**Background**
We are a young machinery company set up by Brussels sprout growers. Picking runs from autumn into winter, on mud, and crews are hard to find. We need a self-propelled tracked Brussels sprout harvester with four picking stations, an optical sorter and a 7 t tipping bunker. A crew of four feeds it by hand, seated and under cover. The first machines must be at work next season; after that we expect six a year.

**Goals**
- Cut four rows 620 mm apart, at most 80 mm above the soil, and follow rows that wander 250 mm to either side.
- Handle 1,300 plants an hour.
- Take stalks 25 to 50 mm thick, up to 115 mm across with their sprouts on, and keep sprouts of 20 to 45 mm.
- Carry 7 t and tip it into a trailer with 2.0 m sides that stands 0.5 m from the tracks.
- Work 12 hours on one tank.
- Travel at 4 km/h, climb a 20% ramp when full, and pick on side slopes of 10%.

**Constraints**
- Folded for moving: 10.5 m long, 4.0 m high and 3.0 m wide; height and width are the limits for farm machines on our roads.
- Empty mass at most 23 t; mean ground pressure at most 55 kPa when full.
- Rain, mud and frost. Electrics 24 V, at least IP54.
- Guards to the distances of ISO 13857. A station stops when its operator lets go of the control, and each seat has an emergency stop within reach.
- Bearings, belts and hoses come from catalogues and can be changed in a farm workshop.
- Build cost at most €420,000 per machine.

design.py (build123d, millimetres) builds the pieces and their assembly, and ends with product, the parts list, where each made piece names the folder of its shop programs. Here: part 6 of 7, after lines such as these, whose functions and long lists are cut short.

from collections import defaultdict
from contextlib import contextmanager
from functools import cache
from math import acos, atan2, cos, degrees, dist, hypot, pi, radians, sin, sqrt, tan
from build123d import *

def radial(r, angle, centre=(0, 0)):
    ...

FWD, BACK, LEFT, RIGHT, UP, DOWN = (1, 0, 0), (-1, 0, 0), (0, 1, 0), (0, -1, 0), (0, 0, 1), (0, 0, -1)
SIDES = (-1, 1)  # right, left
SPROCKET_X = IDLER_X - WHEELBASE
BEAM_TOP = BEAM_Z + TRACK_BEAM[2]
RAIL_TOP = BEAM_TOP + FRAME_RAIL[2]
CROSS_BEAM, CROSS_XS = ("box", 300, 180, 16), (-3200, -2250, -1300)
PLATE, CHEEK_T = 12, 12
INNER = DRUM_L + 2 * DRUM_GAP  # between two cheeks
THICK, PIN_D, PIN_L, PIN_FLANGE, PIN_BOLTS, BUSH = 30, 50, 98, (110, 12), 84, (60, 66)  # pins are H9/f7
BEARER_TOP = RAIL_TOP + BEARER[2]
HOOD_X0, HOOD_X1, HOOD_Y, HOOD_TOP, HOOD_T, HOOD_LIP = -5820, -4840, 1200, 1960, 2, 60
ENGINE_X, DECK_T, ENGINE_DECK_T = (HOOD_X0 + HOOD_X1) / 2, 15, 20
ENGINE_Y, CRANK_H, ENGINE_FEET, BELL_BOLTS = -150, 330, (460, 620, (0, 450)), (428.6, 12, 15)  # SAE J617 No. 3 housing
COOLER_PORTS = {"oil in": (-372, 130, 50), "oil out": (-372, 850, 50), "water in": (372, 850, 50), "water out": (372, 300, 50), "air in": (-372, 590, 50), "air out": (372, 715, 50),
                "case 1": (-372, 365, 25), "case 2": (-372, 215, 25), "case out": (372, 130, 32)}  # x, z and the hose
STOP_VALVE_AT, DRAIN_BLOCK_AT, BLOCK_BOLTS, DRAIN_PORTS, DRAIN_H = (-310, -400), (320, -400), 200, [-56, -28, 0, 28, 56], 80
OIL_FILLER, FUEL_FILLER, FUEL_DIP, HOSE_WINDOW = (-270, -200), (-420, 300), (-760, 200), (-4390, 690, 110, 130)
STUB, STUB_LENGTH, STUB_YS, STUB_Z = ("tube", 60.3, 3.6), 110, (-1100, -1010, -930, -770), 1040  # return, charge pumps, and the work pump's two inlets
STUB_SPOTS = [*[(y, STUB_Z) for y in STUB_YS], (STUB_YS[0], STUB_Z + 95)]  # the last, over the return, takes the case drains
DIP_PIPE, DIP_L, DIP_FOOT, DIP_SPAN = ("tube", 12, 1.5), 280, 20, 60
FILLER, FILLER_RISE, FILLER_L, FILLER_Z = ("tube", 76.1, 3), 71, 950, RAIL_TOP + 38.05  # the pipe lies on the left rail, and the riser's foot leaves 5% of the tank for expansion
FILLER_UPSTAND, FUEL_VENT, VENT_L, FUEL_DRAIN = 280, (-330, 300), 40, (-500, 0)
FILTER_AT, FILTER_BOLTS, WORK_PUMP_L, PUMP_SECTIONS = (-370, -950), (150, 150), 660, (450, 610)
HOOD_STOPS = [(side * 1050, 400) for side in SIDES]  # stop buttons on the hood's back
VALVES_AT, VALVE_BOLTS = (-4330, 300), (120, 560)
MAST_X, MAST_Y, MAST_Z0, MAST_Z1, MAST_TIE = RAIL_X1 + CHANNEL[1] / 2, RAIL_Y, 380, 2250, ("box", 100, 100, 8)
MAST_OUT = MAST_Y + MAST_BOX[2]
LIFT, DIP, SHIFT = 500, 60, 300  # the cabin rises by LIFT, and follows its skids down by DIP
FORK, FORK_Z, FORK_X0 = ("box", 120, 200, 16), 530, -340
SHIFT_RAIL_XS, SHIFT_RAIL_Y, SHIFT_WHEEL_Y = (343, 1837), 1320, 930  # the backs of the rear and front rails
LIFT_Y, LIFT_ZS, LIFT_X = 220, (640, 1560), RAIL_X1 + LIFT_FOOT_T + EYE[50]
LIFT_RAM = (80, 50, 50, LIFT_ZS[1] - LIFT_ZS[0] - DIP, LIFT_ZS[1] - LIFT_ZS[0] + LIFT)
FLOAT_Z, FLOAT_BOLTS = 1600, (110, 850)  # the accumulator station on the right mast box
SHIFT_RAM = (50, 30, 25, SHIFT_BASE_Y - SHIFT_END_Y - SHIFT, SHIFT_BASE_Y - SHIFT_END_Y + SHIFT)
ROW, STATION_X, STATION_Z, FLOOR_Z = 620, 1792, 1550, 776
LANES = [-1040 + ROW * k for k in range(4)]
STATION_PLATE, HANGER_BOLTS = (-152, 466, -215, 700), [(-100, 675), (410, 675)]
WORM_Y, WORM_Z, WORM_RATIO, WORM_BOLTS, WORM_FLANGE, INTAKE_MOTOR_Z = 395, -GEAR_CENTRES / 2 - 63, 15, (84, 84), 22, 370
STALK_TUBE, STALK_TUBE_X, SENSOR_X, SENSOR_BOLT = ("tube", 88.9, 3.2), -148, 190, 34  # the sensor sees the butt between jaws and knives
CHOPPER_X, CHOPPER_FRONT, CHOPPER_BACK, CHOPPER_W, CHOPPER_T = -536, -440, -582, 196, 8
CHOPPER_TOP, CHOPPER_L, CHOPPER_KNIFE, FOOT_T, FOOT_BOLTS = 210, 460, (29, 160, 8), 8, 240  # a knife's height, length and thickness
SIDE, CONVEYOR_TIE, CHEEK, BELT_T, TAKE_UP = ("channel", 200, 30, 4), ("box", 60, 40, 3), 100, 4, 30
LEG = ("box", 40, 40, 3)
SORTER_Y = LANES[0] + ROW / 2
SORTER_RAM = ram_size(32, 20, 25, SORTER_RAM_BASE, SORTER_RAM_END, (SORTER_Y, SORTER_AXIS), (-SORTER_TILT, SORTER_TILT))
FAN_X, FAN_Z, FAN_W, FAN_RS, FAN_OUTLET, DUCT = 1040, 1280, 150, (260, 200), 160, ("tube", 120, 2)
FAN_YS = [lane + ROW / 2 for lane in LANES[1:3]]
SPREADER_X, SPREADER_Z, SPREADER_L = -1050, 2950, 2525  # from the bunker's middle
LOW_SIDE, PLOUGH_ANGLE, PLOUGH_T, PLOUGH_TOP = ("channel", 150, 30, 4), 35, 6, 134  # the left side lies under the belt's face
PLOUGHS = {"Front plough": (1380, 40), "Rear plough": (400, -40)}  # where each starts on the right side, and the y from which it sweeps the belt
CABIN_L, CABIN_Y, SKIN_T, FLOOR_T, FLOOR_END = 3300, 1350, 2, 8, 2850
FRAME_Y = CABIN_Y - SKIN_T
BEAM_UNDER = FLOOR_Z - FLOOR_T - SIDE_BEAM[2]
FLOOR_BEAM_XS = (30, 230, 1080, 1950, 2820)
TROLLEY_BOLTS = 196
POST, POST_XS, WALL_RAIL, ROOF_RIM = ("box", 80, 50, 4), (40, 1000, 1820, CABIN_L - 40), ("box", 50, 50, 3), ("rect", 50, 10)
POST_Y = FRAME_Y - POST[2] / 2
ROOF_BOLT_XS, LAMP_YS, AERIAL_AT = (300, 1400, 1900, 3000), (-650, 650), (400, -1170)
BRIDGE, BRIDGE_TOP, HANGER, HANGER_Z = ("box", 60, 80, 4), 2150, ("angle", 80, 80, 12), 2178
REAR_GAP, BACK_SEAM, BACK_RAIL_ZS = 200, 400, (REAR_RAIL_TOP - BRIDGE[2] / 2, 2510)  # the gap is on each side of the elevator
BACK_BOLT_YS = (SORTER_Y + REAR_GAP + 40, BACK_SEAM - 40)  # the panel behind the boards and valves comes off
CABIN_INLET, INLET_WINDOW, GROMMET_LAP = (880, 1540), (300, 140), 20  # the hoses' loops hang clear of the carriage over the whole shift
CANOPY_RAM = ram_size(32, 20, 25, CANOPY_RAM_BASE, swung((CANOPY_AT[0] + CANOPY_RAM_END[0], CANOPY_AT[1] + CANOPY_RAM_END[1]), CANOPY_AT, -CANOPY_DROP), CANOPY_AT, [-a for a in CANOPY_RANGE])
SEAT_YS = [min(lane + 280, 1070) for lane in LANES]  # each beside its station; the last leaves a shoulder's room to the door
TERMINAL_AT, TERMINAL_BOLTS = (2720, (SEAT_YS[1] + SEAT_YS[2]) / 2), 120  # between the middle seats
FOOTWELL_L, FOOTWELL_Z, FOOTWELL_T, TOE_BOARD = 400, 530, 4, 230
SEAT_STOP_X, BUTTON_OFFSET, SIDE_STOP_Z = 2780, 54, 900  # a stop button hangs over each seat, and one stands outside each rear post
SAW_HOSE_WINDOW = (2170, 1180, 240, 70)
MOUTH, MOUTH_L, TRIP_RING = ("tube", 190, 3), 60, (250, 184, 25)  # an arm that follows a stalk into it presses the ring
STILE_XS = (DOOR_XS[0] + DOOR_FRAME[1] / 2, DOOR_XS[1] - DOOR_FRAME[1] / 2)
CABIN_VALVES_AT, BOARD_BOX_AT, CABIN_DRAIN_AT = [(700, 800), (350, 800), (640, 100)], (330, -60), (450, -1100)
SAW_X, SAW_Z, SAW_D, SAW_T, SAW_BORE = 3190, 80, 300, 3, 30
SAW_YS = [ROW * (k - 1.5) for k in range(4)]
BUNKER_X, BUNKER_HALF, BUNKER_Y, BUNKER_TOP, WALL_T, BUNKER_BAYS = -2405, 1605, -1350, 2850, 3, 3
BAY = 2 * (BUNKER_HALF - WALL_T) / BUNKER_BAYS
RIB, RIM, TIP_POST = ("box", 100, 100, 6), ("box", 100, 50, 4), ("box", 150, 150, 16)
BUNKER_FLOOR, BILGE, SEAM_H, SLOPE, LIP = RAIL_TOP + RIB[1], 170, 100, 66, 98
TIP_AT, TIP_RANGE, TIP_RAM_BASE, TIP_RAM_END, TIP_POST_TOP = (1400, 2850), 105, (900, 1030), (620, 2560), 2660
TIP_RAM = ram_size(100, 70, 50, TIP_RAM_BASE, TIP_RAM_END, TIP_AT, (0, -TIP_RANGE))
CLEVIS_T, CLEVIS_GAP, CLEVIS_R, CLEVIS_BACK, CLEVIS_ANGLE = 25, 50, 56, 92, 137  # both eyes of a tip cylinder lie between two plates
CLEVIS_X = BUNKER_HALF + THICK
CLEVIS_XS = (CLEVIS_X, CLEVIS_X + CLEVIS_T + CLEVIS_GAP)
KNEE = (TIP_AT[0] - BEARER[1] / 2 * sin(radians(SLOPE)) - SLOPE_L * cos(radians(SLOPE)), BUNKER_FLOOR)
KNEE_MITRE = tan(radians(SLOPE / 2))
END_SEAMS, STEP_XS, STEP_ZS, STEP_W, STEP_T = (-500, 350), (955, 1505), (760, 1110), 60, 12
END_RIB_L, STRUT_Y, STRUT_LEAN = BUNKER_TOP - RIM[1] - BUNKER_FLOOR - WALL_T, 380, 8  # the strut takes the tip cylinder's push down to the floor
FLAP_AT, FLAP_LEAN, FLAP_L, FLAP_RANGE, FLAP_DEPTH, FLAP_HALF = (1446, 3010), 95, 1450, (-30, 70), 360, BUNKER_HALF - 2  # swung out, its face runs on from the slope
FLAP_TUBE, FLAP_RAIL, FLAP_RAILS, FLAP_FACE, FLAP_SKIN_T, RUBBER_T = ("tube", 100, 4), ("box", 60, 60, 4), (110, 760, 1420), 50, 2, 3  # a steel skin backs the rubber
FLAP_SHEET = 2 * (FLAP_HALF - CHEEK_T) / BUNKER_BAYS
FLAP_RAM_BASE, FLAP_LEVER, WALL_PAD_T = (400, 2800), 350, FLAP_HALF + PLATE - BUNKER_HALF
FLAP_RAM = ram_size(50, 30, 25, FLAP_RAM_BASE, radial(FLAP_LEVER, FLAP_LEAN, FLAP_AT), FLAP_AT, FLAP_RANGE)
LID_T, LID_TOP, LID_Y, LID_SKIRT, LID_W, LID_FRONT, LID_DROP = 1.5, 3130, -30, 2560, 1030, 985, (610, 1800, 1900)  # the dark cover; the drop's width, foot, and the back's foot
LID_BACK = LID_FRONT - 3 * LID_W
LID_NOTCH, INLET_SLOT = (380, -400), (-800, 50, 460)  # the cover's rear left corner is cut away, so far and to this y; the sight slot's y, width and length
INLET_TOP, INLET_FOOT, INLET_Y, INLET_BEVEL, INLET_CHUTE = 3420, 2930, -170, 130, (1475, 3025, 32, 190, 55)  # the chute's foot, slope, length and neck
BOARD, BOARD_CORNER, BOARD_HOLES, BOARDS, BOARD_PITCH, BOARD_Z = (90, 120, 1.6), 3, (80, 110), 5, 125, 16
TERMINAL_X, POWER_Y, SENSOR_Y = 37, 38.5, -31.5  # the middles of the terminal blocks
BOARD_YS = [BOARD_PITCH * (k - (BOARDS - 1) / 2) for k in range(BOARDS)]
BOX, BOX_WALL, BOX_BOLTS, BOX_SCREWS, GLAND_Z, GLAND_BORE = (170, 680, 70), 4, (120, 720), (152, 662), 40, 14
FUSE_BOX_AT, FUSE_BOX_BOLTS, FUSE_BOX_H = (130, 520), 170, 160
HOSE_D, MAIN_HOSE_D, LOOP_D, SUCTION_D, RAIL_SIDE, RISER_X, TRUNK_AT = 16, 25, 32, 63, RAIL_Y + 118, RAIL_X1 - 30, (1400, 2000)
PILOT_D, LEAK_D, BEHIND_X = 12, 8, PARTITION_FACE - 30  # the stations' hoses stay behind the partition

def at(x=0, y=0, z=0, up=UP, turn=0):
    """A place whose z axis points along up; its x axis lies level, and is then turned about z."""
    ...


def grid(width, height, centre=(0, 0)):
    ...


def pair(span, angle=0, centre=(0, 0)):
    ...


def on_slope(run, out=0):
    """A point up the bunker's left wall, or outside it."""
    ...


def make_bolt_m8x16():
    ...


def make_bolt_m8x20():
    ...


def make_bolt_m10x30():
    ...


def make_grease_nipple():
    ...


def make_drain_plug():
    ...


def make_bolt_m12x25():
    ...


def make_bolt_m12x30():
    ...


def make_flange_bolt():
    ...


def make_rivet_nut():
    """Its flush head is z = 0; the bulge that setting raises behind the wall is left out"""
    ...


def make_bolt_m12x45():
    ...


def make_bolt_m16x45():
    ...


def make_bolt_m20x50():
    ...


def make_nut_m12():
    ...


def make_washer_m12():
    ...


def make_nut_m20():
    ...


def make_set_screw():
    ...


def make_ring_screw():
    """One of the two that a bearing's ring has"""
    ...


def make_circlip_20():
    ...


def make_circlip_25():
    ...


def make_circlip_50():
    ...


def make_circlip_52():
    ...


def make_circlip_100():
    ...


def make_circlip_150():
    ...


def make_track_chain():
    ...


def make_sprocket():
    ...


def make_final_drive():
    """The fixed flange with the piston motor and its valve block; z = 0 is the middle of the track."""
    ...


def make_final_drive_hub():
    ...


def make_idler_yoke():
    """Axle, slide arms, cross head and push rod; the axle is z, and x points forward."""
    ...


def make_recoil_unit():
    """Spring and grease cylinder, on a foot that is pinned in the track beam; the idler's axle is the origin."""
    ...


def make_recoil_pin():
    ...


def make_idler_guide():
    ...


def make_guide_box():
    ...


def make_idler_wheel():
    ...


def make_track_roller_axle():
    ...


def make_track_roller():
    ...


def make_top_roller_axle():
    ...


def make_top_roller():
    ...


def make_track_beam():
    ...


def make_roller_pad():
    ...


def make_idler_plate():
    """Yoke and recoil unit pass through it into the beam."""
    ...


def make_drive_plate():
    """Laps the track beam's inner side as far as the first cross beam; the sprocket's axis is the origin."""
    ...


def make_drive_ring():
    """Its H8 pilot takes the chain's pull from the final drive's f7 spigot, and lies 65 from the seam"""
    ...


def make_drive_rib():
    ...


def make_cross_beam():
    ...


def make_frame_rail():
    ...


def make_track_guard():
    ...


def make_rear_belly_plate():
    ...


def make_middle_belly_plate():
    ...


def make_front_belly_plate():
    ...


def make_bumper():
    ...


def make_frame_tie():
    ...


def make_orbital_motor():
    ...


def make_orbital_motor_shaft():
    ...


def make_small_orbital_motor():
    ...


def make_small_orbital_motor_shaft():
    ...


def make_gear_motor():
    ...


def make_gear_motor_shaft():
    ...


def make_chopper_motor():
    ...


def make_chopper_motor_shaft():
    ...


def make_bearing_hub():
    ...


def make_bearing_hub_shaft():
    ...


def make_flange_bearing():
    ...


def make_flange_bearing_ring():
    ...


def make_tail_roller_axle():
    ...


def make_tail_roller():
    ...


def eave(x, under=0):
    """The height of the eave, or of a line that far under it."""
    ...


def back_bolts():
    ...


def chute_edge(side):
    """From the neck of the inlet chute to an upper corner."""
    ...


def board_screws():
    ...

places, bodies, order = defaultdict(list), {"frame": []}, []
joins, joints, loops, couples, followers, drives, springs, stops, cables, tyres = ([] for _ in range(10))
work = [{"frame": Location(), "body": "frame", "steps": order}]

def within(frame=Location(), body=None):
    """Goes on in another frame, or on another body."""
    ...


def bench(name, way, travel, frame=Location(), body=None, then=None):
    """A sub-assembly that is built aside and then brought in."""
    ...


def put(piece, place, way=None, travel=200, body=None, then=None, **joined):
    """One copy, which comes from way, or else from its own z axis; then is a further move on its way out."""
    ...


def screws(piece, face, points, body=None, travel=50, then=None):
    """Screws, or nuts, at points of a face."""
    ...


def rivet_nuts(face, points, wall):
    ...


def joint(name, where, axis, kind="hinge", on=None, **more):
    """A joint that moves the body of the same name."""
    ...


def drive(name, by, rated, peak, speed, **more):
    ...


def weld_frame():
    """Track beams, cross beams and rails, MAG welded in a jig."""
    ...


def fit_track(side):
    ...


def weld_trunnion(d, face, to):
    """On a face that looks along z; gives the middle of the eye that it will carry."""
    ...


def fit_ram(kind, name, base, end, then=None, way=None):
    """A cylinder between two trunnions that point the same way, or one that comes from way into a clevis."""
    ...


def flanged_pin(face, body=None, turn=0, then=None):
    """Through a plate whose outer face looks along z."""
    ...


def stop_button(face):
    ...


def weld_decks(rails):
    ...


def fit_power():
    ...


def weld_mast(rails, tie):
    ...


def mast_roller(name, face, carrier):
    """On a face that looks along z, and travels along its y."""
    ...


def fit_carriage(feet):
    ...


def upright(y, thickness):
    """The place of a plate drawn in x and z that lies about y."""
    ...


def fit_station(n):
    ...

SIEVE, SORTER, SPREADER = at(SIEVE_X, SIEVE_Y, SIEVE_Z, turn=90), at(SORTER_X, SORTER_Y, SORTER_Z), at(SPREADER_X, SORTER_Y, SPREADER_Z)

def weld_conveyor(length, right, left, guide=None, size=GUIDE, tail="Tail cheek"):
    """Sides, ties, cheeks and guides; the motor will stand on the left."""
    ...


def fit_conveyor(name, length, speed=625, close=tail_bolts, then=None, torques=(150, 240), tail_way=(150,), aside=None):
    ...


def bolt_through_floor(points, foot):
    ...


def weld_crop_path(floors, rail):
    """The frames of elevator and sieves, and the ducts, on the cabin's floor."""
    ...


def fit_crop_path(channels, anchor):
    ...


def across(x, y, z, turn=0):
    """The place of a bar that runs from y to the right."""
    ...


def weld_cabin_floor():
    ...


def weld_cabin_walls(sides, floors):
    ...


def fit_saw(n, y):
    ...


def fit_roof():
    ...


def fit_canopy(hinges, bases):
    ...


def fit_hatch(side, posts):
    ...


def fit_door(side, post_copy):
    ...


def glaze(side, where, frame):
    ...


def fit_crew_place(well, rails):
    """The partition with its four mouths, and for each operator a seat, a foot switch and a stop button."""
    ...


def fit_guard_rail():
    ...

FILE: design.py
def clad_cabin(posts, rails, rear):
    """Skins and panes are bonded with elastic polyurethane."""
    for side in SIDES:
        out, skin = (0, side, 0), upright(side * (CABIN_Y - SKIN_T / 2), SKIN_T)
        button = at(POST_XS[0], side * FRAME_Y, SIDE_STOP_Z, out)
        rivet_nuts(button, [(0, 0)], posts[side][0])
        for k, where in enumerate(("Rear", "Middle")):
            put(f"{where} lower panel", skin, out, 50, glue=[*posts[side][k:k + 2], rails[side, k][0]])
        stop_button(button * Pos(0, 0, SKIN_T))
        glaze(side, "Rear", [*posts[side][:2], *rails[side, 0]])
        fit_hatch(side, posts[side][1:3])
        put("Rear upper panel", skin, out, 50, glue=[*posts[side][:3], rails[side]])
        put("Front upper panel", skin, out, 50, glue=[*posts[side][2:], rails[side], *rails[side, 2]])
        fit_door(side, posts[side][2])
    skin = at(-SKIN_T, 0, 0, FWD)
    for where, way, to in (("Right", BACK, [posts[-1][0], *rear]), ("Elevator", DOWN, rear[:1]), ("Left", BACK, [posts[1][0], *rear])):
        panel = put(f"{where} back panel", skin, way, 1200, glue=["Rear floor beam-1", *to])
    put("Hose grommet", at(-SKIN_T, *CABIN_INLET, BACK), glue=panel)
    for rail, z in zip(rear, BACK_RAIL_ZS):
        rivet_nuts(at(z=z, up=BACK), [(-y, 0) for y in BACK_BOLT_YS], rail)
    put("Middle back panel", skin, BACK, 100)
    screws("Bolt M8x16, thread lock", at(-SKIN_T, 0, 0, BACK), [(-y, z) for y, z in back_bolts()], travel=25)


def fit_cabin(anchor):
    shift = joint("shift", (SHIFT_RAIL_XS[1], 0, FORK_Z), LEFT, "slide", on="lift", range=[-SHIFT, SHIFT])
    with bench("cabin", UP, 2500, body=shift):
        sides, well, floors, end = weld_cabin_floor()
        posts, rails, rear, hinges, bases = weld_cabin_walls(sides, floors)
        fit_crop_path(*weld_crop_path(floors, rear[0]))
        for n, lane in enumerate(LANES, 1):
            with bench(f"station {n}", UP, 2000, Pos(STATION_X, lane, STATION_Z)):
                fit_station(n)
            screws("Bolt M8x20", at(STATION_X + CHOPPER_X, lane, FLOOR_Z + FOOT_T), pair(FOOT_BOLTS), travel=25)
        put("Hanger", at(STATION_X - PLATE, 3 - FRAME_Y, HANGER_Z, LEFT), LEFT, 2 * CABIN_Y + 50)
        screws("Bolt M12x25", at(STATION_X, 0, STATION_Z, FWD), [(lane + y, z) for lane in LANES for y, z in HANGER_BOLTS], travel=30)
        spots = [(side * POST_Y, HANGER_Z + HANGER[1] / 2) for side in SIDES]
        screws("Hanger bolt", at(STATION_X - PLATE + POST[1], 0, 0, FWD), spots, travel=120)
        screws("Nut M12", at(STATION_X - PLATE - HANGER[3], 0, 0, BACK), spots, travel=30)
        for n, y in enumerate(SAW_YS, 1):
            fit_saw(n, y)
        fit_crew_place(well, rails)
        put("Drain block", at(*CABIN_DRAIN_AT, FLOOR_Z), BACK, 500)
        bolt_through_floor(pair(BLOCK_BOLTS, 0, CABIN_DRAIN_AT), PLATE)
        for bank, spot in zip(("Station valve bank", "Station valve bank", "Valve bank"), CABIN_VALVES_AT):
            put(bank, at(*spot, FLOOR_Z), BACK, 800)
            bolt_through_floor(grid(*VALVE_BOLTS, spot), PLATE)
        fit_board_box()
        fit_roof()
        fit_canopy(hinges, bases)
        fit_guard_rail()
        clad_cabin(posts, rails, rear)
    with within(body=shift):
        for side in SIDES:
            for k, way in ((1, 1), (3, -1)):
                x, y, name = FLOOR_BEAM_XS[k], side * SHIFT_WHEEL_Y, f"shift wheel {(k + 1) // 2 + 1 + side}"
                with bench(name + " trolley", (0, side, 0), 700):
                    flange = put("Hanger flange", at(x, y, BEAM_UNDER - PLATE))
                    hanger = put("Wheel hanger", at(x - THICK / 2, y, FORK_Z - 1, FWD), DOWN, weld=flange)
                    mast_roller(name, at(x + way * THICK / 2, y, FORK_Z - 1, (way, 0, 0), 90), hanger)
                screws("Bolt M12x25", at(x, y, BEAM_UNDER - PLATE, DOWN), pair(TROLLEY_BOLTS, 90), travel=30)
    drive(shift, fit_ram("Shift", "shift", anchor, end), 20000, 25000, 50, brake=True)


def endwise(end, inner, thickness, y=0, z=0, turn=0):
    """The place of a plate drawn in y and z, at the rear or front end; inner is its distance from the middle."""
    return at(end * (inner + thickness / 2) - thickness / 2, y, z, FWD, turn)


def outward(end, x, spot):
    return at(end * x, *spot, (end, 0, 0))


def weld_tip_posts(rails):
    for end in SIDES:
        x, out = end * (BUNKER_HALF + THICK + TIP_POST[1] / 2), (end, 0, 0)
        bearer = put("Tip bearer", across(x, TIP_AT[0] + TIP_POST[1] / 2, RAIL_TOP + TIP_POST[2] / 2), UP, weld=rails)
        post = put("Tip post", at(x, TIP_AT[0], BEARER_TOP), weld=bearer)
        put("Post gusset", at(x - PLATE / 2, TIP_AT[0] - TIP_POST[1] / 2, BEARER_TOP, FWD), UP, weld=[bearer, post])
        put("Tip lug", endwise(end, BUNKER_HALF + THICK + 2, THICK, *TIP_AT), UP, weld=put("Post cap", at(x, TIP_AT[0], TIP_POST_TOP), weld=post))
        sole = put("Post cap", at(x, TIP_RAM_BASE[0], BEARER_TOP), weld=bearer)
        for inner in CLEVIS_XS:
            put("Tip ram lug", endwise(end, inner, CLEVIS_T, *TIP_RAM_BASE), UP, weld=sole)


def weld_bunker():
    seams, up_slope = [k * BAY - BUNKER_BAYS * BAY / 2 for k in range(BUNKER_BAYS + 1)], (0, *radial(1, SLOPE))
    stations = [seams[0] + k * BAY / 2 for k in range(2 * BUNKER_BAYS + 1)]
    inset = lambda width, xs=seams: [min(max(x, seams[0] + width / 2), seams[-1] - width / 2) for x in xs]
    beam = put("Tip beam", at(-BUNKER_HALF, *TIP_AT, FWD, SLOPE))
    slopes = [put("Slope rib", at(x, *on_slope(-RIB[1] / 2 * KNEE_MITRE, RIB[1] / 2), up_slope, 90), DOWN, 50, weld=beam) for x in inset(RIB[2], stations)]
    ribs = [put("Floor rib", at(x, BUNKER_Y + BILGE, BUNKER_FLOOR - RIB[1] / 2, LEFT, 90), RIGHT, 50, weld=rib) for x, rib in zip(inset(RIB[2], stations), slopes)]
    floors, walls, lefts = [], [], []
    for k, x in enumerate(seams[:-1]):
        floors.append(put("Bunker floor", at(x, 0, 0, FWD), UP, 100, weld=ribs[2 * k:2 * k + 3] + floors[-1:]))
        walls.append(put("Bunker wall", Pos(x, 0, 0) * upright(BUNKER_Y + WALL_T / 2, WALL_T), RIGHT, 50, weld=floors[-1:] + walls[-1:]))
        lefts.append(put("Bunker slope", Pos(x, *KNEE) * Rot(SLOPE, 0, 0), travel=50, weld=[beam, floors[-1], *slopes[2 * k:2 * k + 3], *lefts[-1:]]))
    y = BUNKER_Y + WALL_T + RIM[2] / 2
    stays = [put("Wall rib", at(x, y, BUNKER_FLOOR + BILGE + 10), weld=walls[k // 2:(k + 3) // 2]) for k, x in enumerate(stations[1:-1])]
    rim = put("Bunker rim", at(seams[0], y, BUNKER_TOP - RIM[1] / 2, FWD, 90), UP, weld=walls + stays)
    ties = [put("Bunker tie", at(x, y + RIM[2] / 2, BUNKER_TOP - RIM[1] / 2, LEFT, 90), UP, weld=[rim, lefts[min(k, BUNKER_BAYS - 1)]]) for k, x in enumerate(inset(RIM[2]))]
    put("Step", at(0, BUNKER_Y, 0, RIGHT), weld=floors[-1])
    flap_bases, bosses, stay = [], [], []
    for end, k in zip(SIDES, (0, -1)):
        out, place, last = (end, 0, 0), endwise(end, BUNKER_HALF - WALL_T, WALL_T), []
        x, z = inset(RIM[2])[k], BUNKER_FLOOR + WALL_T
        rib = put("End rib", at(x, END_SEAMS[0], z, turn=90), out, weld=[floors[k], ties[k]])
        for where, to in (("Right", [walls[k], rib]), ("Middle", [rib]), ("Left", [lefts[k]])):
            last = [put(f"{where} end wall", place, out, weld=[floors[k], ties[k], *to, *last])]
        cheek_plate = put("Hinge cheek", endwise(end, BUNKER_HALF, THICK), out, weld=[beam, *last, *stay])
        stay = stay or [put("Ram beam", at(-BUNKER_HALF, *TIP_RAM_END, FWD), FWD, 2 * BUNKER_HALF, weld=cheek_plate)]
        put("End strut", Pos(x, STRUT_Y, z) * Rot(-STRUT_LEAN, 0, 0) * Rot(0, 0, 90), (-end, 0, 0), then=[(0, -300, 0), (0, 0, 2200)], weld=[floors[k], *stay, *last])
        put("Pin seat", outward(end, BUNKER_HALF, FLAP_AT), travel=50, weld=cheek_plate)
        seat = outward(end, BUNKER_HALF + THICK - BUSH[1], TIP_AT)
        bosses.append((seat, put("Pivot boss", seat, travel=80, weld=cheek_plate)))
        fork_part = cheek_plate
        for piece, inner, thickness in (("Clevis plate", CLEVIS_X, CLEVIS_T), ("Clevis bridge", CLEVIS_X + CLEVIS_T, CLEVIS_GAP), ("Clevis plate", CLEVIS_XS[1], CLEVIS_T)):
            fork_part = put(piece, endwise(end, inner, thickness, *TIP_RAM_END, CLEVIS_ANGLE), out, 50, weld=fork_part)
        pad = put("Wall pad", outward(end, BUNKER_HALF, FLAP_RAM_BASE), weld=last)
        flap_bases.append(weld_trunnion(25, outward(end, BUNKER_HALF + WALL_PAD_T, FLAP_RAM_BASE), pad))
    return ribs, walls, ties, inset(RIM[2]), flap_bases, bosses


def press_bushes(bosses):
    """After welding and painting."""
    for seat, boss in bosses:
        put("Bush", seat, travel=80, press=boss)


def weld_cover(walls, ties, xs):
    ys, z = (BUNKER_Y + LEG[1] / 2, LID_Y - LEG[1] / 2), LID_TOP - LID_T - LEG[1] / 2
    legs = [[put("Cover leg", at(x, y, BUNKER_TOP), weld=tie if y == ys[1] else "Bunker rim-1") for x, tie in zip(xs[:-1], ties)] for y in ys]
    rails = [put(piece, at(x, y, z, FWD), UP, weld=row) for piece, x, y, row in zip(("Cover rail", "Cover left rail"), (LID_BACK, LID_BACK + LID_NOTCH[0]), ys, legs)]
    bars = [put("Cover rear bar", across(LID_BACK + LEG[1] / 2, LID_NOTCH[1], z), UP, weld=rails[0])]
    bars += [put("Cover bar", across(min(LID_BACK + k * LID_W, LID_FRONT - LEG[1] / 2), LID_Y - LEG[1], z), UP, weld=rails) for k in range(1, 4)]
    panels = [put("Cover panel" if k else "Cover rear panel", at(LID_BACK + k * LID_W, 0, 0, FWD), RIGHT, 1500, weld=[*rails, *bars[k:k + 2]]) for k in range(3)]
    skin = upright(BUNKER_Y - LID_T / 2, LID_T)
    drop = put("Cover drop", Pos(LID_BACK, 0, 0) * skin, weld=[panels[0], walls[0]])
    put("Cover back", at(LID_BACK - LID_T, 0, 0, FWD), BACK, weld=[panels[0], bars[0], drop])
    skirt = put("Cover skirt", skin, weld=[panels[-1], walls[-1]])
    box = put("Inlet box", at(LID_FRONT, 0, 0, FWD), UP, 600, weld=[skirt, ties[-1]])
    put("Inlet back", at(LID_FRONT - LID_T, 0, 0, FWD), UP, weld=[box, panels[-1]])


def fit_flap(bases):
    flap, ends = joint("flap", (0, *FLAP_AT), FWD, range=list(FLAP_RANGE)), []
    frame = at(0, *FLAP_AT, FWD, FLAP_LEAN)
    with bench(flap, UP, 300, frame, flap):
        tube = put("Flap tube", at(z=BUSH[1] - FLAP_HALF))
        arms, bosses = [], []
        for end in SIDES:
            out = (0, 0, end)
            seat = at(z=end * (FLAP_HALF - BUSH[1]), up=out)
            boss = put("Pivot boss", seat, weld=tube)
            arms.append(put("Flap arm", at(z=end * (FLAP_HALF - CHEEK_T / 2) - CHEEK_T / 2), FWD, weld=boss))
            pad = put("Flap pad", at(FLAP_LEVER, 0, end * FLAP_HALF, out), weld=arms[-1])
            ends.append(weld_trunnion(25, at(FLAP_LEVER, 0, end * (FLAP_HALF + PLATE), out), pad))
            bosses.append((seat, boss))
        start = CHEEK_T - FLAP_HALF
        rails = [put("Flap rail", at(run, FLAP_FACE - FLAP_RAIL[2] / 2, start), RIGHT, weld=arms) for run in FLAP_RAILS]
        bays = [Location(Plane((0, FLAP_FACE, start + k * FLAP_SHEET), UP, LEFT)) for k in range(BUNKER_BAYS)]
        skins = [put("Flap skin", face, travel=450, weld=rails) for face in bays]
        press_bushes(bosses)
        for face, skin in zip(bays, skins):
            put("Flap sheet", face * Pos(0, 0, FLAP_SKIN_T), travel=450, glue=skin)
    for end in SIDES:
        flanged_pin(outward(end, BUNKER_HALF + THICK, FLAP_AT))
    rams = [fit_ram("Flap", f"{hand} flap", base, end) for hand, base, end in zip(("rear", "front"), bases, ends)]
    drive(flap, rams[1], 8000, 17000, 10, brake=True)


def fit_bunker():
    tip = joint("tip", (0, *TIP_AT), BACK, range=[0, TIP_RANGE])
    eye = lambda end, spot, body: {"body": body, "place": work[-1]["frame"] * outward(end, CLEVIS_XS[1] - CLEVIS_GAP / 2, spot)}
    rams = [fit_ram("Tip", f"{hand} tip", eye(end, TIP_RAM_BASE, "frame"), eye(end, TIP_RAM_END, tip), way=UP) for hand, end in zip(("rear", "front"), SIDES)]
    for end in SIDES:
        flanged_pin(outward(end, CLEVIS_XS[1] + CLEVIS_T, TIP_RAM_BASE), then=(0, 280, 0))
    with bench("bunker", UP, 2600, body=tip):
        ribs, walls, ties, xs, flap_bases, bosses = weld_bunker()
        with bench("spreader frame", UP, 100, SPREADER):
            sides = weld_conveyor(SPREADER_L, "Spreader side", "Spreader low side")
            for name, (x, _) in PLOUGHS.items():
                put(name, at(x - SPREADER_X, -INNER / 2 - SIDE[2], 0, turn=180 - PLOUGH_ANGLE) * upright(0, PLOUGH_T), UP, 80, weld=sides[0])
        joins.extend([side, tie, "weld"] for side in sides[:2] for tie in ties[1:3])
        with within(at(INLET_CHUTE[0], SORTER_Y, INLET_CHUTE[1]) * Rot(0, -INLET_CHUTE[2], 0)):
            chute = put("Inlet chute", at(), weld=sides[2:])
            for (x0, y0), (x1, y1) in map(chute_edge, SIDES):
                put("Chute wall", at(x0, y0, WALL_T, turn=degrees(atan2(y1 - y0, x1 - x0))) * upright(0, WALL_T), UP, 80, weld=chute)
        weld_cover(walls, ties, xs)
        press_bushes(bosses)
        with within(SPREADER):
            fit_conveyor("spreader", SPREADER_L, then=(0, 0, -1200))
        fit_flap(flap_bases)
    for end in SIDES:
        flanged_pin(outward(end, BUNKER_HALF + 2 * THICK + 2, TIP_AT), turn=90)
        flanged_pin(outward(end, CLEVIS_XS[1] + CLEVIS_T, TIP_RAM_END), tip, 90 + end * CLEVIS_ANGLE)
    drive(tip, rams[1], 180000, 250000, 2.5, brake=True)  # as it starts; fully tipped the lever gives 65000, and a bunker that is still full asks 50000
    stops.append({"joint": tip, "at": 0, "between": [ribs[1], "Frame rail-1"]})


def fit_board_box():
    with bench("board box", UP, 1900, Pos(*BOARD_BOX_AT, FLOOR_Z)):
        put("Board box", at())
        for y in BOARD_YS:
            put("Driver board", at(0, y, BOARD_Z), travel=80)
        screws("Board screw", at(z=BOARD_Z + BOARD[2]), board_screws(), travel=20)
        put("Board box lid", at(z=BOX[2]), travel=30)
        screws("Lid screw", at(z=BOX[2] + BOX_WALL), grid(*BOX_SCREWS), travel=20)
    screws("Bolt M8x20", at(*BOARD_BOX_AT, FLOOR_Z + 8), grid(*BOX_BOLTS), travel=25)
    put("Fuse box", at(*FUSE_BOX_AT, FLOOR_Z), travel=100)
    bolt_through_floor(pair(FUSE_BOX_BOLTS, 90, FUSE_BOX_AT), PLATE)


def lead(d, *route, finish="black rubber"):
    """A hose or cable along corners, with bends of 3.5 diameters. A name in the route is the body that carries what follows."""
    body, corners, through = "frame", [], []
    for item in route:
        if isinstance(item, str):
            body = item
        else:
            corners.append((body, Vector(item)))
    for k, ((first, a), (second, b)) in enumerate(zip(corners, corners[1:])):
        way, bend = (b - a).normalized(), min(3.5 * d, 0.45 * (b - a).length)
        for carrier, spot in ((first, a + way * bend * (k > 0)), (second, b - way * bend * (k < len(corners) - 2))):
            through.append([carrier, [round(v, 1) for v in spot], [round(v, 4) for v in way]])
    cables.append({"d": d, "finish": finish, "through": through})


def on(copy, *points):
    """The body of a copy, and points given in its own frame."""
    piece, _, number = copy.rpartition("-")
    return [next(name for name, members in bodies.items() if copy in members), *[(places[piece][int(number) - 1] * Pos(*p)).position for p in points]]


def twin(start, route, end, d=HOSE_D, spread=None):
    """Feed and return side by side; start and end give the way out of, and into, the ports of each."""
    for side in SIDES:
        shift = Vector(spread or (d / 2 + 1, 0, d / 2 + 1)) * side
        lead(d, *start(side), *[item if isinstance(item, str) else Vector(item) + shift for item in route], *end(side))


def feed(start, route, end):
    """The two hoses of a motor or cylinder, with its encoder's lead between them."""
    twin(start, route, end)
    lead(5, *start(0), *route, *end(0))


def back(way):
    """The way into a port, as the way out of it."""
    return way[:1] + way[:0:-1]


def series(start, route, first, link, second, sense=1):
    """Two motors that one stream of oil drives in turn, and their encoders' leads. With sense -1 the second is fed at its other port, and turns against the first."""
    beside = lambda points, side: [Vector(p) + Vector(1, 0, 1) * side * (HOSE_D / 2 + 1) for p in points]
    lead(HOSE_D, *start(-1), *beside(route, -1), *first(-1))
    lead(HOSE_D, *back(first(1)), *beside(link, -1), *second(-sense))
    lead(HOSE_D, *start(1), *beside(route + link, 1), *second(sense))
    lead(5, *start(0), *route, *first(0))
    lead(5, *start(0), *route, *link, *second(0))


def section(bank, k, count):
    """The ports on top of a valve section."""
    y = 500 * (k + 0.5) / count - 250
    return lambda side: on(bank, (25 * side, y, 150), (25 * side, y, 230 + 10 * side))


def motor_ports(copy):
    depth, case = (110, 39) if "orbital" in copy.lower() else (90, 46)
    return lambda side: on(copy, (18 * side, 120, -depth), (18 * side, 56 if side else case, -depth))


def ram_ports(copy, size):
    bore, _, pin, shut, opened = size
    start, top = pin * 0.9 + 25, bore * 0.6 + 14
    far = start + opened - shut + bore / 2
    ways = {-1: [(start + 6, top + 45), (start + 6, top)], 0: [(start + 30, top + 45), (start + 30, top - 14)], 1: [(start + 70, top + 45), (far, top + 45), (far, top)]}
    return lambda side: on(copy, *ways[side])


def ports(copy, spread, *points):
    return lambda side: on(copy, *[Vector(p) + Vector(spread) * side for p in points])


def driver(name):
    """The fixed part of a joint's motor."""
    return next(entry["by"][0] for entry in drives if entry["joint"] == name)


def drain_port(n, k):
    """The way into an inlet of the engine's (1) or the cabin's (2) drain block."""
    return on(f"Drain block-{n}", (DRAIN_PORTS[k], 0, DRAIN_H + 60), (DRAIN_PORTS[k], 0, DRAIN_H))


def cooler_port(name):
    """The way into it through the bulkhead, and its hose."""
    x, z, d = COOLER_PORTS[name]
    return d, on("Cooler-1", (x, -260, z), (x, -80, z))


def stop_valve(x, z, side=-1):
    """The way out of a port of the travel stop valve."""
    return on("Travel stop valve-1", (x, side * 50, z), (x, side * 105, z))


def along_the_right_rail(z):
    """From the mast back to the engine deck's window, and up through it."""
    x = ENGINE_X + z - 480
    return [(RISER_X + 50, -RAIL_SIDE - 15, 830), (RISER_X + 50, -RAIL_SIDE - 15, z), (x, -RAIL_SIDE - 15, z), (x, -850, z), (x, -850, 1100), (x, -470, 1100)]


def leak_line(copy, route, k):
    """From the case of the first of two motors in series, under the roof to the cabin's drain block."""
    x, y, z = route[-1][0], CABIN_DRAIN_AT[1], 2260 + 10 * k
    lead(LEAK_D, *on(copy, (0, 39, -70), (0, 75, -70)), *route, (*route[-1][:2], z), (x, y, z), (CABIN_DRAIN_AT[0] + DRAIN_PORTS[k], y, z), *drain_port(2, k))


def down_the_rail(slot):
    """From the service deck along the left rail to the mast."""
    x, z = HOSE_WINDOW[0] - 25 + 10 * slot, BEAM_TOP + 35 + 40 * slot
    return [(x, HOSE_WINDOW[1], 1090), (x, HOSE_WINDOW[1], 790), (x, RAIL_SIDE, 740), (x, RAIL_SIDE, min(z, 680)), (x + 250, RAIL_SIDE, z), (RISER_X, RAIL_SIDE, z), (RISER_X, RAIL_SIDE, 850)]


def into_the_cabin(dy):
    """A hanging loop, long enough for lift and shift."""
    y = CABIN_INLET[0] + dy
    return [(RISER_X, y, 1000), (RISER_X, y, 1400), (-380, y, 1400), (-380, y, 850), "shift", (-120, y, 850), (-120, y, CABIN_INLET[1]), (130, y, CABIN_INLET[1])]


def lay_engine_hoses():
    stub = lambda n: on(f"Tank stub-{n}", (0, 0, STUB_LENGTH))
    for n, depth in zip((4, 3), PUMP_SECTIONS):
        lead(SUCTION_D, *stub(n), (ENGINE_X, STUB_YS[n - 1], STUB_Z), *on("Work pump-1", (0, -80, depth)))
    for n, side in enumerate(SIDES, 1):
        x, y = ENGINE_X + side * 160, side * (RAIL_SIDE - 40)
        lead(LOOP_D, *stub(2), (-5040, STUB_YS[1], STUB_Z), (-5040, -540, STUB_Z - 40), *on(f"Travel pump-{n}", (0, -280, 220), (0, -80, 220)))
        twin(ports(f"Travel pump-{n}", (0, 18, 0), (0, 0, 340), (0, 0, 520)), [(x, -850, 1280), (x, -850, 400), (x, y, 400), (SPROCKET_X - 120, y, 400)],
             ports(f"Final drive-{n}", (0, 25, 0), (0, 0, -430), (0, 0, -330)), LOOP_D)
        # Its motor drains into the pump's case. Charge oil reaches the pump's servo and the brake only through the stop valve.
        pump_n, port = f"Travel pump-{n}", side * 40
        brake, case = stop_valve(port, 30), on(pump_n, (-side * 45, 0, 340), (-side * 45, 0, 500), (-side * 170, 0, 510))
        twin(lambda k: [*brake, (x - side * 60, -610, 990)] if k < 0 else case, [(x - side * 60, -830, 1000), (x - side * 60, -830, 330), (x - side * 60, y, 330), (SPROCKET_X - 120, y, 330)],
             ports(f"Final drive-{n}", (0, 10, 0), (side * 45, 0, -420), (side * 45, 0, -330)), PILOT_D)
        twin(ports(pump_n, (14, 0, 0), (0, -80, 300), (0, -150, 300)), [], lambda k: back(stop_valve(port + 14 * k, 85)), PILOT_D)
    hood_back, hood_front = HOOD_X0 + 50, HOOD_X1 - 90
    ways = {"oil in": [*on("Return filter-1", (0, 65, 360), (0, 200, 360)), (hood_back, -600, 1050), (hood_back, 600, 1050)],
            "oil out": [*stub(1), (-5150, STUB_YS[0], STUB_Z), (-5150, STUB_YS[0], 1870), (hood_back, STUB_YS[0], 1870), (hood_back, 600, 1870)],
            "water in": on("Engine-1", (80, 720, 790), (80, 720, 860), (372, 720, 860)),
            "water out": on("Engine-1", (170, 700, 300), (372, 700, 300)),
            "air in": on("Engine-1", (-280, 420, 590), (-372, 420, 590)),
            "air out": on("Engine-1", (150, 700, 715), (372, 700, 715)),
            "case 1": [*on("Travel pump-1", (-85, 35, 160), (-170, 35, 160)), (hood_back, 600, 1315)],
            "case 2": [*on("Travel pump-2", (-85, 35, 160), (-140, 35, 160), (-140, -115, 160)), (hood_back, -480, 1165), (hood_back, 600, 1165)],
            "case out": [*on("Drain block-1", (75, 0, 40), (130, 0, 40)), (hood_front + 50, 600, 990)]}
    for name, way in ways.items():
        d, port = cooler_port(name)
        lead(d, *way, *port)
    lead(MAIN_HOSE_D, *on("Work pump-1", (85, 35, 205), (150, 35, 205), (150, -330, 205), (150, -330, 80)), *drain_port(1, 0))
    lead(PILOT_D, *stop_valve(0, 60, 1), (ENGINE_X + 200, -295, 1010), (ENGINE_X + 292, -340, 1090), *drain_port(1, 1))
    lead(LOOP_D, *on("Drain block-1", (20, -35, 40), (20, -110, 40)), (-4990, -620, STUB_SPOTS[4][1]), (-4990, *STUB_SPOTS[4]), *stub(5))
    fuel, vent = CROSS_XS[1] + FUEL_DIP[0], CROSS_XS[1] + FUEL_VENT[0]
    lead(DIP_PIPE[1], *on("Vent pipe-1", (0, 0, VENT_L), (0, 0, VENT_L + 45)), (vent, FUEL_FILLER[1] + FILLER_L, 847), *on("Filler neck-1", (0, -90, 20), (0, -FILLER[1] / 2, 20)))
    twin(lambda side: on(f"Dip pipe-{(3 + side) // 2}", (0, 0, DIP_L)), [(fuel, FUEL_DIP[1], 840), (fuel - 100, FUEL_DIP[1], 840), (fuel - 100, FUEL_DIP[1], 505), (ENGINE_X, FUEL_DIP[1], 505)],
         ports("Engine-1", (0, DIP_SPAN / 2, 0), (0, FUEL_DIP[1] - ENGINE_Y, 50)), DIP_PIPE[1], (0, DIP_SPAN / 2, 0))


def work_supply(k, inlet):
    """Pressure from a section of the work pump, and the return to an inlet of the filter."""
    pressure = on("Work pump-1", (-85, 35 * inlet, PUMP_SECTIONS[k]), (-150, 35 * inlet, PUMP_SECTIONS[k]))
    return lambda side: pressure if side < 0 else on("Return filter-1", (85, 40 * inlet, 360), (160, 40 * inlet, 360))


def lay_chassis_hoses():
    bank = "Valve bank-1"
    twin(work_supply(0, 1), [(-5480, -770, 1640), (-4930, -770, 1640), (-4930, -110, 1640), (-4930, -110, 1120), (VALVES_AT[0], -110, 1120)], ports(bank, (25, 0, 0), (0, -214, 230), (0, -214, 150)), MAIN_HOSE_D)
    for k, target in enumerate(("Station valve bank-2", "Station valve bank-1")):
        y, z, x, dy = -950 - 70 * k, 530 + 70 * k, -600 - 80 * k, 70 * k - 40
        route = [(-5480, y, 1220), (-5400, y, 1120), (-5400, y, z), (-5400, -RAIL_SIDE, z), (x, -RAIL_SIDE, z), (x, -RAIL_SIDE, 1090 + 80 * k), (x, RAIL_SIDE, 1090 + 80 * k)]
        twin(work_supply(k, -k), [*route, *into_the_cabin(dy)[1:], (130, 1110 + 70 * k, CABIN_INLET[1]), (130, 1110 + 70 * k, 1040)], ports(target, (20, 0, 0), (0, 380, 264), (0, 380, 70), (0, 250, 70)), LOOP_D)
    twin(ports("Station valve bank-1", (0, 0, 20), (25, -250, 80)), [], ports("Valve bank-2", (0, 0, 20), (-15, 250, 80)), MAIN_HOSE_D)
    twin(section(bank, 1, 7), [(-4400, 157, 1235)], ports("Compressor-1", (0, 20, 0), (170, -80, 390), (110, -80, 390)))
    # The lift's section reaches its cylinders through the float station.
    station = lambda y: ports("Float station-1", (0, 0, 25), (-130, y, 100), (-60, y, 100))
    twin(section(bank, 2, 7), [*down_the_rail(0), (RISER_X, RAIL_SIDE, 1300), (RISER_X, -600, 1300)], station(-270))
    for n, side in enumerate(SIDES, 1):
        way, cylinder = [(RISER_X, side * LIFT_Y - 130, 850), (LIFT_X, side * LIFT_Y - 130, 850)], ram_ports(f"Lift cylinder-{n}", LIFT_RAM)
        twin(lambda k: back(station(-380 + 25 * n)(k)), [(RISER_X, -740, 850), *way], cylinder)
        lead(5, *section(bank, 2, 7)(0), *down_the_rail(1), *way, *cylinder(0))
    lead(HOSE_D, *on("Float station-1", (0, -400, 120), (0, -520, 120)), *along_the_right_rail(690), *drain_port(1, 2))
    dy = 120
    y = CABIN_INLET[0] + dy
    leak = [(RISER_X + 50, -RAIL_SIDE - 45, 1000), (RISER_X - 30, -RAIL_SIDE - 45, 1240), (RISER_X - 30, y, 1240), *into_the_cabin(dy)[1:], (70, y, 1000), (70, CABIN_DRAIN_AT[1], 1000)]
    lead(HOSE_D, *back(drain_port(1, 3)), *along_the_right_rail(715)[::-1], *leak, *on("Drain block-2", (-140, 0, 40), (-75, 0, 40)))
    feed(section(bank, 3, 7), [*down_the_rail(2), (RISER_X, 0, 900), (-400, 0, 1150), "lift", (-250, 0, 1150), (-250, 0, 390), (1945, 0, 390), (1945, 330, 390)], ram_ports("Shift cylinder-1", SHIFT_RAM))
    feed(section(bank, 4, 7), [(-4228, 560, 1090), (-4228, 1130, 1150), (-4170, 1130, 1150)], ram_ports("Tip cylinder-1", TIP_RAM))
    feed(section(bank, 4, 7), [*down_the_rail(3), (RISER_X, RAIL_SIDE, 1120), (RISER_X, 1010, 1120)], ram_ports("Tip cylinder-2", TIP_RAM))
    rear_post = [(-4228, 560, 1200), (-4228, TIP_AT[0], 1200), (-4260, TIP_AT[0], 2500), (-4260, TIP_AT[0] + 100, 2800), "tip", (-4260, 1200, 2950)]
    feed(section(bank, 5, 7), [*rear_post, (-4120, 450, 2950)], ram_ports("Flap cylinder-1", FLAP_RAM))
    feed(section(bank, 5, 7), [*down_the_rail(4), (RISER_X, TIP_AT[0], 850), (RISER_X, TIP_AT[0], 2500), (RISER_X, TIP_AT[0] + 100, 2800), "tip", (RISER_X, 1200, 2950), (-680, 400, 2950)], ram_ports("Flap cylinder-2", FLAP_RAM))
    feed(section(bank, 6, 7), [*rear_post, (-4260, 150, 2950), (-3150, 150, 2950), (-3150, -465, 2950)], motor_ports(driver("spreader")))

def lay_cabin_hoses():
    for n, (lane, saw_y) in enumerate(zip(LANES, SAW_YS), 1):
        bank, first, x = f"Station valve bank-{(n + 1) // 2}", 6 * ((n + 1) % 2), TRUNK_AT[0] + 40 * (n - 1)
        routes = {"chopper": [(x, lane + 130, 1860)], "head": [(x, lane, 1990)], "intake": [(x, lane + WORM_Y, 1800)],
                  "jaws": [(x, lane + 255, 1950), (2184, lane + 255, 1950), (2184, lane - 60, 1950)], "eject": [(x, lane + 255, 1910), (BEHIND_X, lane + 255, 1910)]}
        for k, (tool, route) in enumerate(routes.items()):
            start, z = section(bank, first + k, 12), TRUNK_AT[1] + 50 + 40 * k
            _, (bank_x, bank_y, _), _ = start(0)
            route = [(bank_x, bank_y, z), (x, bank_y, z), (x, route[0][1], z), *route]
            if tool == "eject":
                series(start, route, motor_ports(driver(f"eject {n}")), [(BEHIND_X, lane + 220, 1620), (BEHIND_X, lane + 220, 1500)], motor_ports(driver(f"lower eject {n}")), -1)
                leak_line(driver(f"eject {n}"), [(BEHIND_X - 40, lane + 222, 1905), (1320, lane + 222, 1905)], n - 1)
            else:
                (twin if tool == "head" else feed)(start, route, motor_ports(driver(f"{tool} {n}")))
        start, z, x = section(bank, first + 5, 12), FLOOR_Z + 30 + 40 * (n - 1), SAW_HOSE_WINDOW[0] + 40 * (n - 2.5)
        down = [(850, start(0)[1].Y, 1030), (850, SAW_HOSE_WINDOW[1], 1030), (850, SAW_HOSE_WINDOW[1], z), (x, SAW_HOSE_WINDOW[1], z), (x, SAW_HOSE_WINDOW[1], 600)]
        feed(start, [*down, (x, saw_y + 90, 600), (2700, saw_y + 90, 400), (SAW_X - 190, saw_y + 90, 400)], motor_ports(driver(f"saw {n}")))
    bank, x = "Valve bank-2", CABIN_VALVES_AT[2][0]
    feed(section(bank, 0, 7), [(x, -543, 1010), (450, -543, 1090), (-500, -543, 3040)], motor_ports(driver("elevator")))
    feed(section(bank, 1, 7), [(700, -45, 1060), (700, -465, 1060), (1020, -465, 1060)], motor_ports(driver("sorter")))
    series(section(bank, 2, 7), [(x, 30, 1600), (1135, 30, 1600), (1135, 30, 1100), (1135, -230, 1100), (1727, -230, 1100)], motor_ports(driver("sieve")),
           [(1727, -400, 1045), (2275, -400, 1045), (2275, -1040, 1045)], motor_ports(driver("side sieve")))
    leak_line(driver("sieve"), [(1765, -260, 1130), (1165, -260, 1130), (1165, 0, 1130)], len(LANES))
    feed(section(bank, 3, 7), [(x, 100, 1560), (1090, 100, 1560), (1090, 100, 1000), (1090, -30, 1000), (1510, -30, 1000)], ram_ports("Sorter cylinder-1", SORTER_RAM))
    for k, (size, y) in enumerate(zip(("Large", "Small"), FAN_YS), 4):
        feed(section(bank, k, 7), [(690, y - 60 * (y > 0), 1100)], ports(f"{size} leaf fan-1", (18, 0, 0), (0, 0, -FAN_W - 190), (0, 0, -FAN_W - 130)))
    for n, side in enumerate(SIDES, 1):
        # These alone pass the crew, in burst sleeves.
        feed(section(bank, 6, 7), [(x, 314, 2330), (1900, 314, 2300), (1900, side * 1200, 2300), (3200, side * 1200, 2150), (3200, side * 1200, 1700)], ram_ports(f"Canopy cylinder-{n}", CANOPY_RAM))


def gland(k, side, terminal=0):
    """From a terminal block of a board, out through the gland beside it."""
    y, x = BOARD_YS[k], side * TERMINAL_X
    offset = [(side * 54, y + terminal, GLAND_Z), (side * 54, y, GLAND_Z)] if terminal else []
    return on("Board box-1", (x, y + terminal, BOARD_Z + BOARD[2]), (x, y + terminal, GLAND_Z), *offset, (side * 160, y, GLAND_Z))


def lay_cables():
    cabinet = lambda y, z: on("Control cabinet-1", (125, y, z), (170, y, z))
    post = lambda n, y: on(f"Battery-{n}", (215, y, 220), (215, y, 300))
    button = lambda n: on(f"Stop button-{n}", (0, 130, 25), (0, 90, 25))
    lead(14, *post(1, 70), *back(post(2, -70)), finish="red rubber")
    lead(14, *post(2, 70), (-4285, -140, 1145), *on("Isolator-1", (0, -75, 45), (0, -38, 45)), finish="red rubber")
    lead(14, *on("Isolator-1", (-38, 15, 45), (-90, 15, 45)), (-4465, -45, 1000), (-4465, 560, 1000), (-4745, 560, 1000), *back(cabinet(-230, 155)), finish="red rubber")
    lead(14, *on("Isolator-1", (-38, -15, 45), (-90, -15, 45)), (-4420, -75, 1040), (-4900, -75, 1040), (-4900, 100, 1235), *on("Engine-1", (295, 250, 290)), finish="red rubber")
    lead(14, *post(1, -70), (-4440, -580, 1190), (-4440, 590, 1190), (-4745, 590, 1095), *back(cabinet(-230, 250)))
    lead(14, *post(1, -70), (-4400, -400, 1145), (-4900, -400, 1145), (-4900, -80, 1180), *on("Engine-1", (300, 65, CRANK_H), (235, 65, CRANK_H)))
    for copy, route, spot in (("Engine-1", [(-4900, 340, 1400)], (170, 490, 455)), ("Work pump-1", [(-4900, -480, 1640), (ENGINE_X, -480, 1640)], (0, 125, 160)),
                              ("Travel pump-2", [(-4900, -560, 1480), (-5060, -560, 1480)], (0, 125, 240)), ("Travel pump-1", [(-4900, -560, 1680), (-5600, -560, 1680)], (0, 125, 240)),
                              ("Travel stop valve-1", [(-4900, -365, 1165), (ENGINE_X + STOP_VALVE_AT[0] + 35, -365, 1165)], (35, 0, 180))):
        lead(10, *cabinet(-230, 350), (-4812, 520, 1195), (-4812, -130, 1060), (-4870, -130, 1060), (-4900, -130, 1400), *route, *on(copy, spot))
    lead(14, *cabinet(40, 70), *on("Valve bank-1", (-145, 214, 70), (-115, 214, 70)))
    lead(8, *cabinet(-125, 390), *on("Compressor-1", (0, 230, 390)))
    for n, side in enumerate(SIDES, 1):
        under = [*cabinet(125, 300), (HOSE_WINDOW[0], HOSE_WINDOW[1], 1145), (HOSE_WINDOW[0], HOSE_WINDOW[1], 790), (HOSE_WINDOW[0], RAIL_SIDE, 740), (HOSE_WINDOW[0], RAIL_SIDE, 440)]
        lead(8, *under, *[(HOSE_WINDOW[0], -RAIL_SIDE, 440)] * (side < 0), (SPROCKET_X, side * RAIL_SIDE, 420), *on(f"Final drive-{n}", (0, 56, -330)))
        lead(8, *under, (-5920, RAIL_SIDE, 520), (-5920, HOOD_STOPS[n - 1][0], 900), (-5920, HOOD_STOPS[n - 1][0], 1480), *button(n))
    lead(8, *cabinet(150, 320), *down_the_rail(6), (RISER_X, RAIL_SIDE, 1340), (RISER_X, -960, 1340), *on("Float station-1", (0, -310, 300), (0, -310, 260)))
    for k in range(3):  # the steady supply with the bus, the coil supply, and the safety circuits
        lead(16, *cabinet(180 + 30 * k, 340), *down_the_rail(6), *into_the_cabin(-100 + 20 * k), *on("Fuse box-1", (0, 40 - 22 * k, 500), (0, 40 - 22 * k, FUSE_BOX_H)))
    for k in range(BOARDS):
        lead(7, *on("Fuse box-1", (-20, -65, 60 + 15 * k), (-20, -150, 60 + 15 * k)), (110, BOARD_BOX_AT[1] + BOARD_YS[k], FLOOR_Z + 60 + 15 * k), *back(gland(k, -1, POWER_Y)))  # supply and bus
        lead(4, *gland(k, -1)[:-1], *on("Board box-1", (-100, BOARD_YS[k], GLAND_Z)))  # the bus cores of that cable
        copy, y = ("Valve bank-2", -214) if k == 0 else (f"Station valve bank-{(k + 1) // 2}", 146 - 250 * (k % 2))
        x = BOARD_BOX_AT[0] + 160
        route = [(x, BOARD_BOX_AT[1] + BOARD_YS[k], 980), (x - 25, CABIN_VALVES_AT[0][1] + y, 980)] * (k > 0)
        lead(12, *gland(k, 1), *route, *on(copy, *[(side * reach, y, 70) for side in [1 if k > 2 else -1] for reach in (126, 115)]))
    roof = lambda x, y: (x, y, eave(x, 40))
    branch = [*on("Fuse box-1", (0, -30, FUSE_BOX_H), (0, -30, 300)), (130, 190, 1200), (130, 190, 2350)]
    along_the_floor = lambda y: [*on("Fuse box-1", (0, 65, 40), (0, 130, 40)), (130, 1230, FLOOR_Z + 15), (2420, 1230, FLOOR_Z + 15), (2420, y, FLOOR_Z + 15)]
    overhead = [*branch, roof(400, 190), roof(2280, 190)]
    for n, (lane, y) in enumerate(zip(LANES, SEAT_YS), 1):
        way = [(1350, 190, 2330), (1350, lane + 220, 2330)]
        sensors = [*gland(n, -1, SENSOR_Y), (130, BOARD_BOX_AT[1] + BOARD_YS[n], 900), (130, BOARD_BOX_AT[1] + BOARD_YS[n], 2350), *way]
        lead(6, *overhead, roof(2720, 190), roof(2720, y - 76), (2720, y - 76, 2075), *button(n + 2))
        lead(5, *overhead, roof(2280, lane), *on(f"Trip ring-{n}", (0, 200, 12), (0, TRIP_RING[0] / 2, 12)))
        lead(5, *along_the_floor(y), *on(f"Seat-{n}", (-190, 0, 40), (-95, 0, 40)))  # seat switch
        lead(6, *along_the_floor(y - 215), (2875, y - 215, FLOOR_Z + 15), (2875, y - 215, FOOTWELL_Z + 20), *on(f"Foot switch-{n}", (60, -120, 20), (60, -70, 20)))
        lead(6, *sensors, (1350, lane, 2110), *on(driver(f"head {n}"), (0, 0, -130)))
        lead(5, *sensors, (1350, lane + 205, 1960), (STATION_X + SENSOR_X, lane + 205, 1960), (STATION_X + SENSOR_X, lane + 298, 1800), *on(f"Stalk sensor-{n}", (0, 0, 150), (0, 0, 45)))
    for n, side in enumerate(SIDES, 1):
        lead(6, *overhead, roof(3150, 190), roof(3150, side * 1270), (STILE_XS[1], side * 1270, 2000), *on(f"Door lock-{n}", (0, 600, 10), (0, 75, 10)))
        outside = [(-15, CABIN_INLET[0] - 60, CABIN_INLET[1]), (-15, CABIN_INLET[0] - 60, 1030), (-15, side * (CABIN_Y + 25), 1030)]
        lead(6, *branch[:4], (130, CABIN_INLET[0] - 60, CABIN_INLET[1]), *outside, *button(n + 6))
    for n, y in enumerate(LAMP_YS, 1):
        lead(6, *branch, roof(400, y), roof(3200, y), (3200, y, 2172), (3400, y, 2172), *on(f"Work lamp-{n}", (0, 10, 60), (0, 10, 18), (0, 55, 18)))
    lead(6, *branch, (130, SORTER_Y, 2435), (-30, SORTER_Y, 2435), (-30, SORTER_Y, 2700), *on("Aerial-1", (-160, 0, 8), (-100, 0, 8)))
    lead(8, *along_the_floor(TERMINAL_AT[1] - 30), *on("Terminal-1", (-25, 0, 100)))
    lead(10, *branch, (900, SORTER_Y, 2000), *on("Optical sorter-1", (-60, 0, 620), (-60, 0, 520)))
    lead(12, *on("Compressor-1", (145, -60, 150), (170, -60, 150)), (-4470, 140, 1160), (-4470, HOSE_WINDOW[1], 1160), *down_the_rail(6), *into_the_cabin(90), (130, CABIN_INLET[0] + 90, 2000), (1000, SORTER_Y, 1900), *on("Optical sorter-1", (20, 0, 620), (20, 0, 520)), finish="blue rubber")


def build():
    rails, ties = weld_frame()
    weld_decks(rails)
    feet = weld_mast(rails, ties[-1])
    with within(Pos(BUNKER_X, 0, 0)):
        weld_tip_posts(rails)
    for side in SIDES:
        fit_track(side)
    face = at(MAST_X, -MAST_OUT, FLOAT_Z, RIGHT)
    put("Float station", face)
    screws("Bolt M12x25", face * Pos(0, 0, PLATE), grid(*FLOAT_BOLTS), travel=35)
    fit_power()
    fit_cabin(fit_carriage(feet))
    with within(Pos(BUNKER_X, 0, 0)):
        fit_bunker()
    lay_engine_hoses()
    lay_chassis_hoses()
    lay_cabin_hoses()
    lay_cables()


def copies(name, piece):
    return [place * piece for place in places[name]]


if __name__ == "__main__":
    build()
    assembly = Compound(children=[
        *copies("Bolt M8x16, thread lock", make_bolt_m8x16()),  # Bolt M8x16, thread lock
        *copies("Bolt M8x20", make_bolt_m8x20()),  # Bolt M8x20
        *copies("Bolt M10x30", make_bolt_m10x30()),  # Bolt M10x30
        *copies("Bolt M12x25", make_bolt_m12x25()),  # Bolt M12x25
        *copies("Bolt M12x30", make_bolt_m12x30()),  # Bolt M12x30
        *copies("Flange bolt", make_flange_bolt()),  # Flange bolt
        *copies("Rivet nut", make_rivet_nut()),  # Rivet nut
        *copies("Grease nipple", make_grease_nipple()),  # Grease nipple
        *copies("Drain plug", make_drain_plug()),  # Drain plug
        *copies("Bolt M12x45", make_bolt_m12x45()),  # Bolt M12x45
        *copies("Bolt M16x45", make_bolt_m16x45()),  # Bolt M16x45
        *copies("Bolt M20x50", make_bolt_m20x50()),  # Bolt M20x50
        *copies("Nut M12", make_nut_m12()),  # Nut M12
        *copies("Washer M12", make_washer_m12()),  # Washer M12
        *copies("Nut M20", make_nut_m20()),  # Nut M20
        *copies("Set screw, thread lock", make_set_screw()),  # Set screw, thread lock
        *copies("Ring screw, thread lock", make_ring_screw()),  # Ring screw, thread lock
        *copies("Circlip 20", make_circlip_20()),  # Circlip 20
        *copies("Circlip 25", make_circlip_25()),  # Circlip 25
        *copies("Circlip 50", make_circlip_50()),  # Circlip 50
        *copies("Circlip 52", make_circlip_52()),  # Circlip 52
        *copies("Circlip 100", make_circlip_100()),  # Circlip 100
        *copies("Circlip 150", make_circlip_150()),  # Circlip 150
        *copies("Track chain", make_track_chain()),  # Track chain
        *copies("Sprocket", make_sprocket()),  # Sprocket
        *copies("Final drive", make_final_drive()),  # Final drive
        *copies("Final drive hub", make_final_drive_hub()),  # Final drive hub
        *copies("Idler yoke", make_idler_yoke()),  # Idler yoke
        *copies("Idler wheel", make_idler_wheel()),  # Idler wheel
        *copies("Recoil unit", make_recoil_unit()),  # Recoil unit
        *copies("Recoil pin", make_recoil_pin()),  # Recoil pin
        *copies("Idler guide", make_idler_guide()),  # Idler guide
        *copies("Guide box", make_guide_box()),  # Guide box
        *copies("Track roller axle", make_track_roller_axle()),  # Track roller axle
        *copies("Track roller", make_track_roller()),  # Track roller
        *copies("Top roller axle", make_top_roller_axle()),  # Top roller axle
        *copies("Top roller", make_top_roller()),  # Top roller
        *copies("Track beam", make_track_beam()),  # Track beam
        *copies("Roller pad", make_roller_pad()),  # Roller pad
        *copies("Idler plate", make_idler_plate()),  # Idler plate
        *copies("Drive plate", make_drive_plate()),  # Drive plate
        *copies("Drive ring", make_drive_ring()),  # Drive ring
        *copies("Drive rib", make_drive_rib()),  # Drive rib
        *copies("Cross beam", make_cross_beam()),  # Cross beam
        *copies("Frame rail", make_frame_rail()),  # Frame rail
        *copies("Frame tie", make_frame_tie()),  # Frame tie
        *copies("Bumper", make_bumper()),  # Bumper
        *copies("Track guard", make_track_guard()),  # Track guard
        *copies("Rear belly plate", make_rear_belly_plate()),  # Rear belly plate
        *copies("Middle belly plate", make_middle_belly_plate()),  # Middle belly plate
        *copies("Front belly plate", make_front_belly_plate()),  # Front belly plate
        *copies("Orbital motor", make_orbital_motor()),  # Orbital motor
        *copies("Orbital motor shaft", make_orbital_motor_shaft()),  # Orbital motor shaft
        *copies("Small orbital motor", make_small_orbital_motor()),  # Small orbital motor
        *copies("Small orbital motor shaft", make_small_orbital_motor_shaft()),  # Small orbital motor shaft
        *copies("Gear motor", make_gear_motor()),  # Gear motor
        *copies("Gear motor shaft", make_gear_motor_shaft()),  # Gear motor shaft
        *copies("Chopper motor", make_chopper_motor()),  # Chopper motor
        *copies("Chopper motor shaft", make_chopper_motor_shaft()),  # Chopper motor shaft
        *copies("Bearing hub", make_bearing_hub()),  # Bearing hub
        *copies("Bearing hub shaft", make_bearing_hub_shaft()),  # Bearing hub shaft
        *copies("Flange bearing", make_flange_bearing()),  # Flange bearing
        *copies("Flange bearing ring", make_flange_bearing_ring()),  # Flange bearing ring
        *copies("Tail roller axle", make_tail_roller_axle()),  # Tail roller axle
        *copies("Tail roller", make_tail_roller()),  # Tail roller
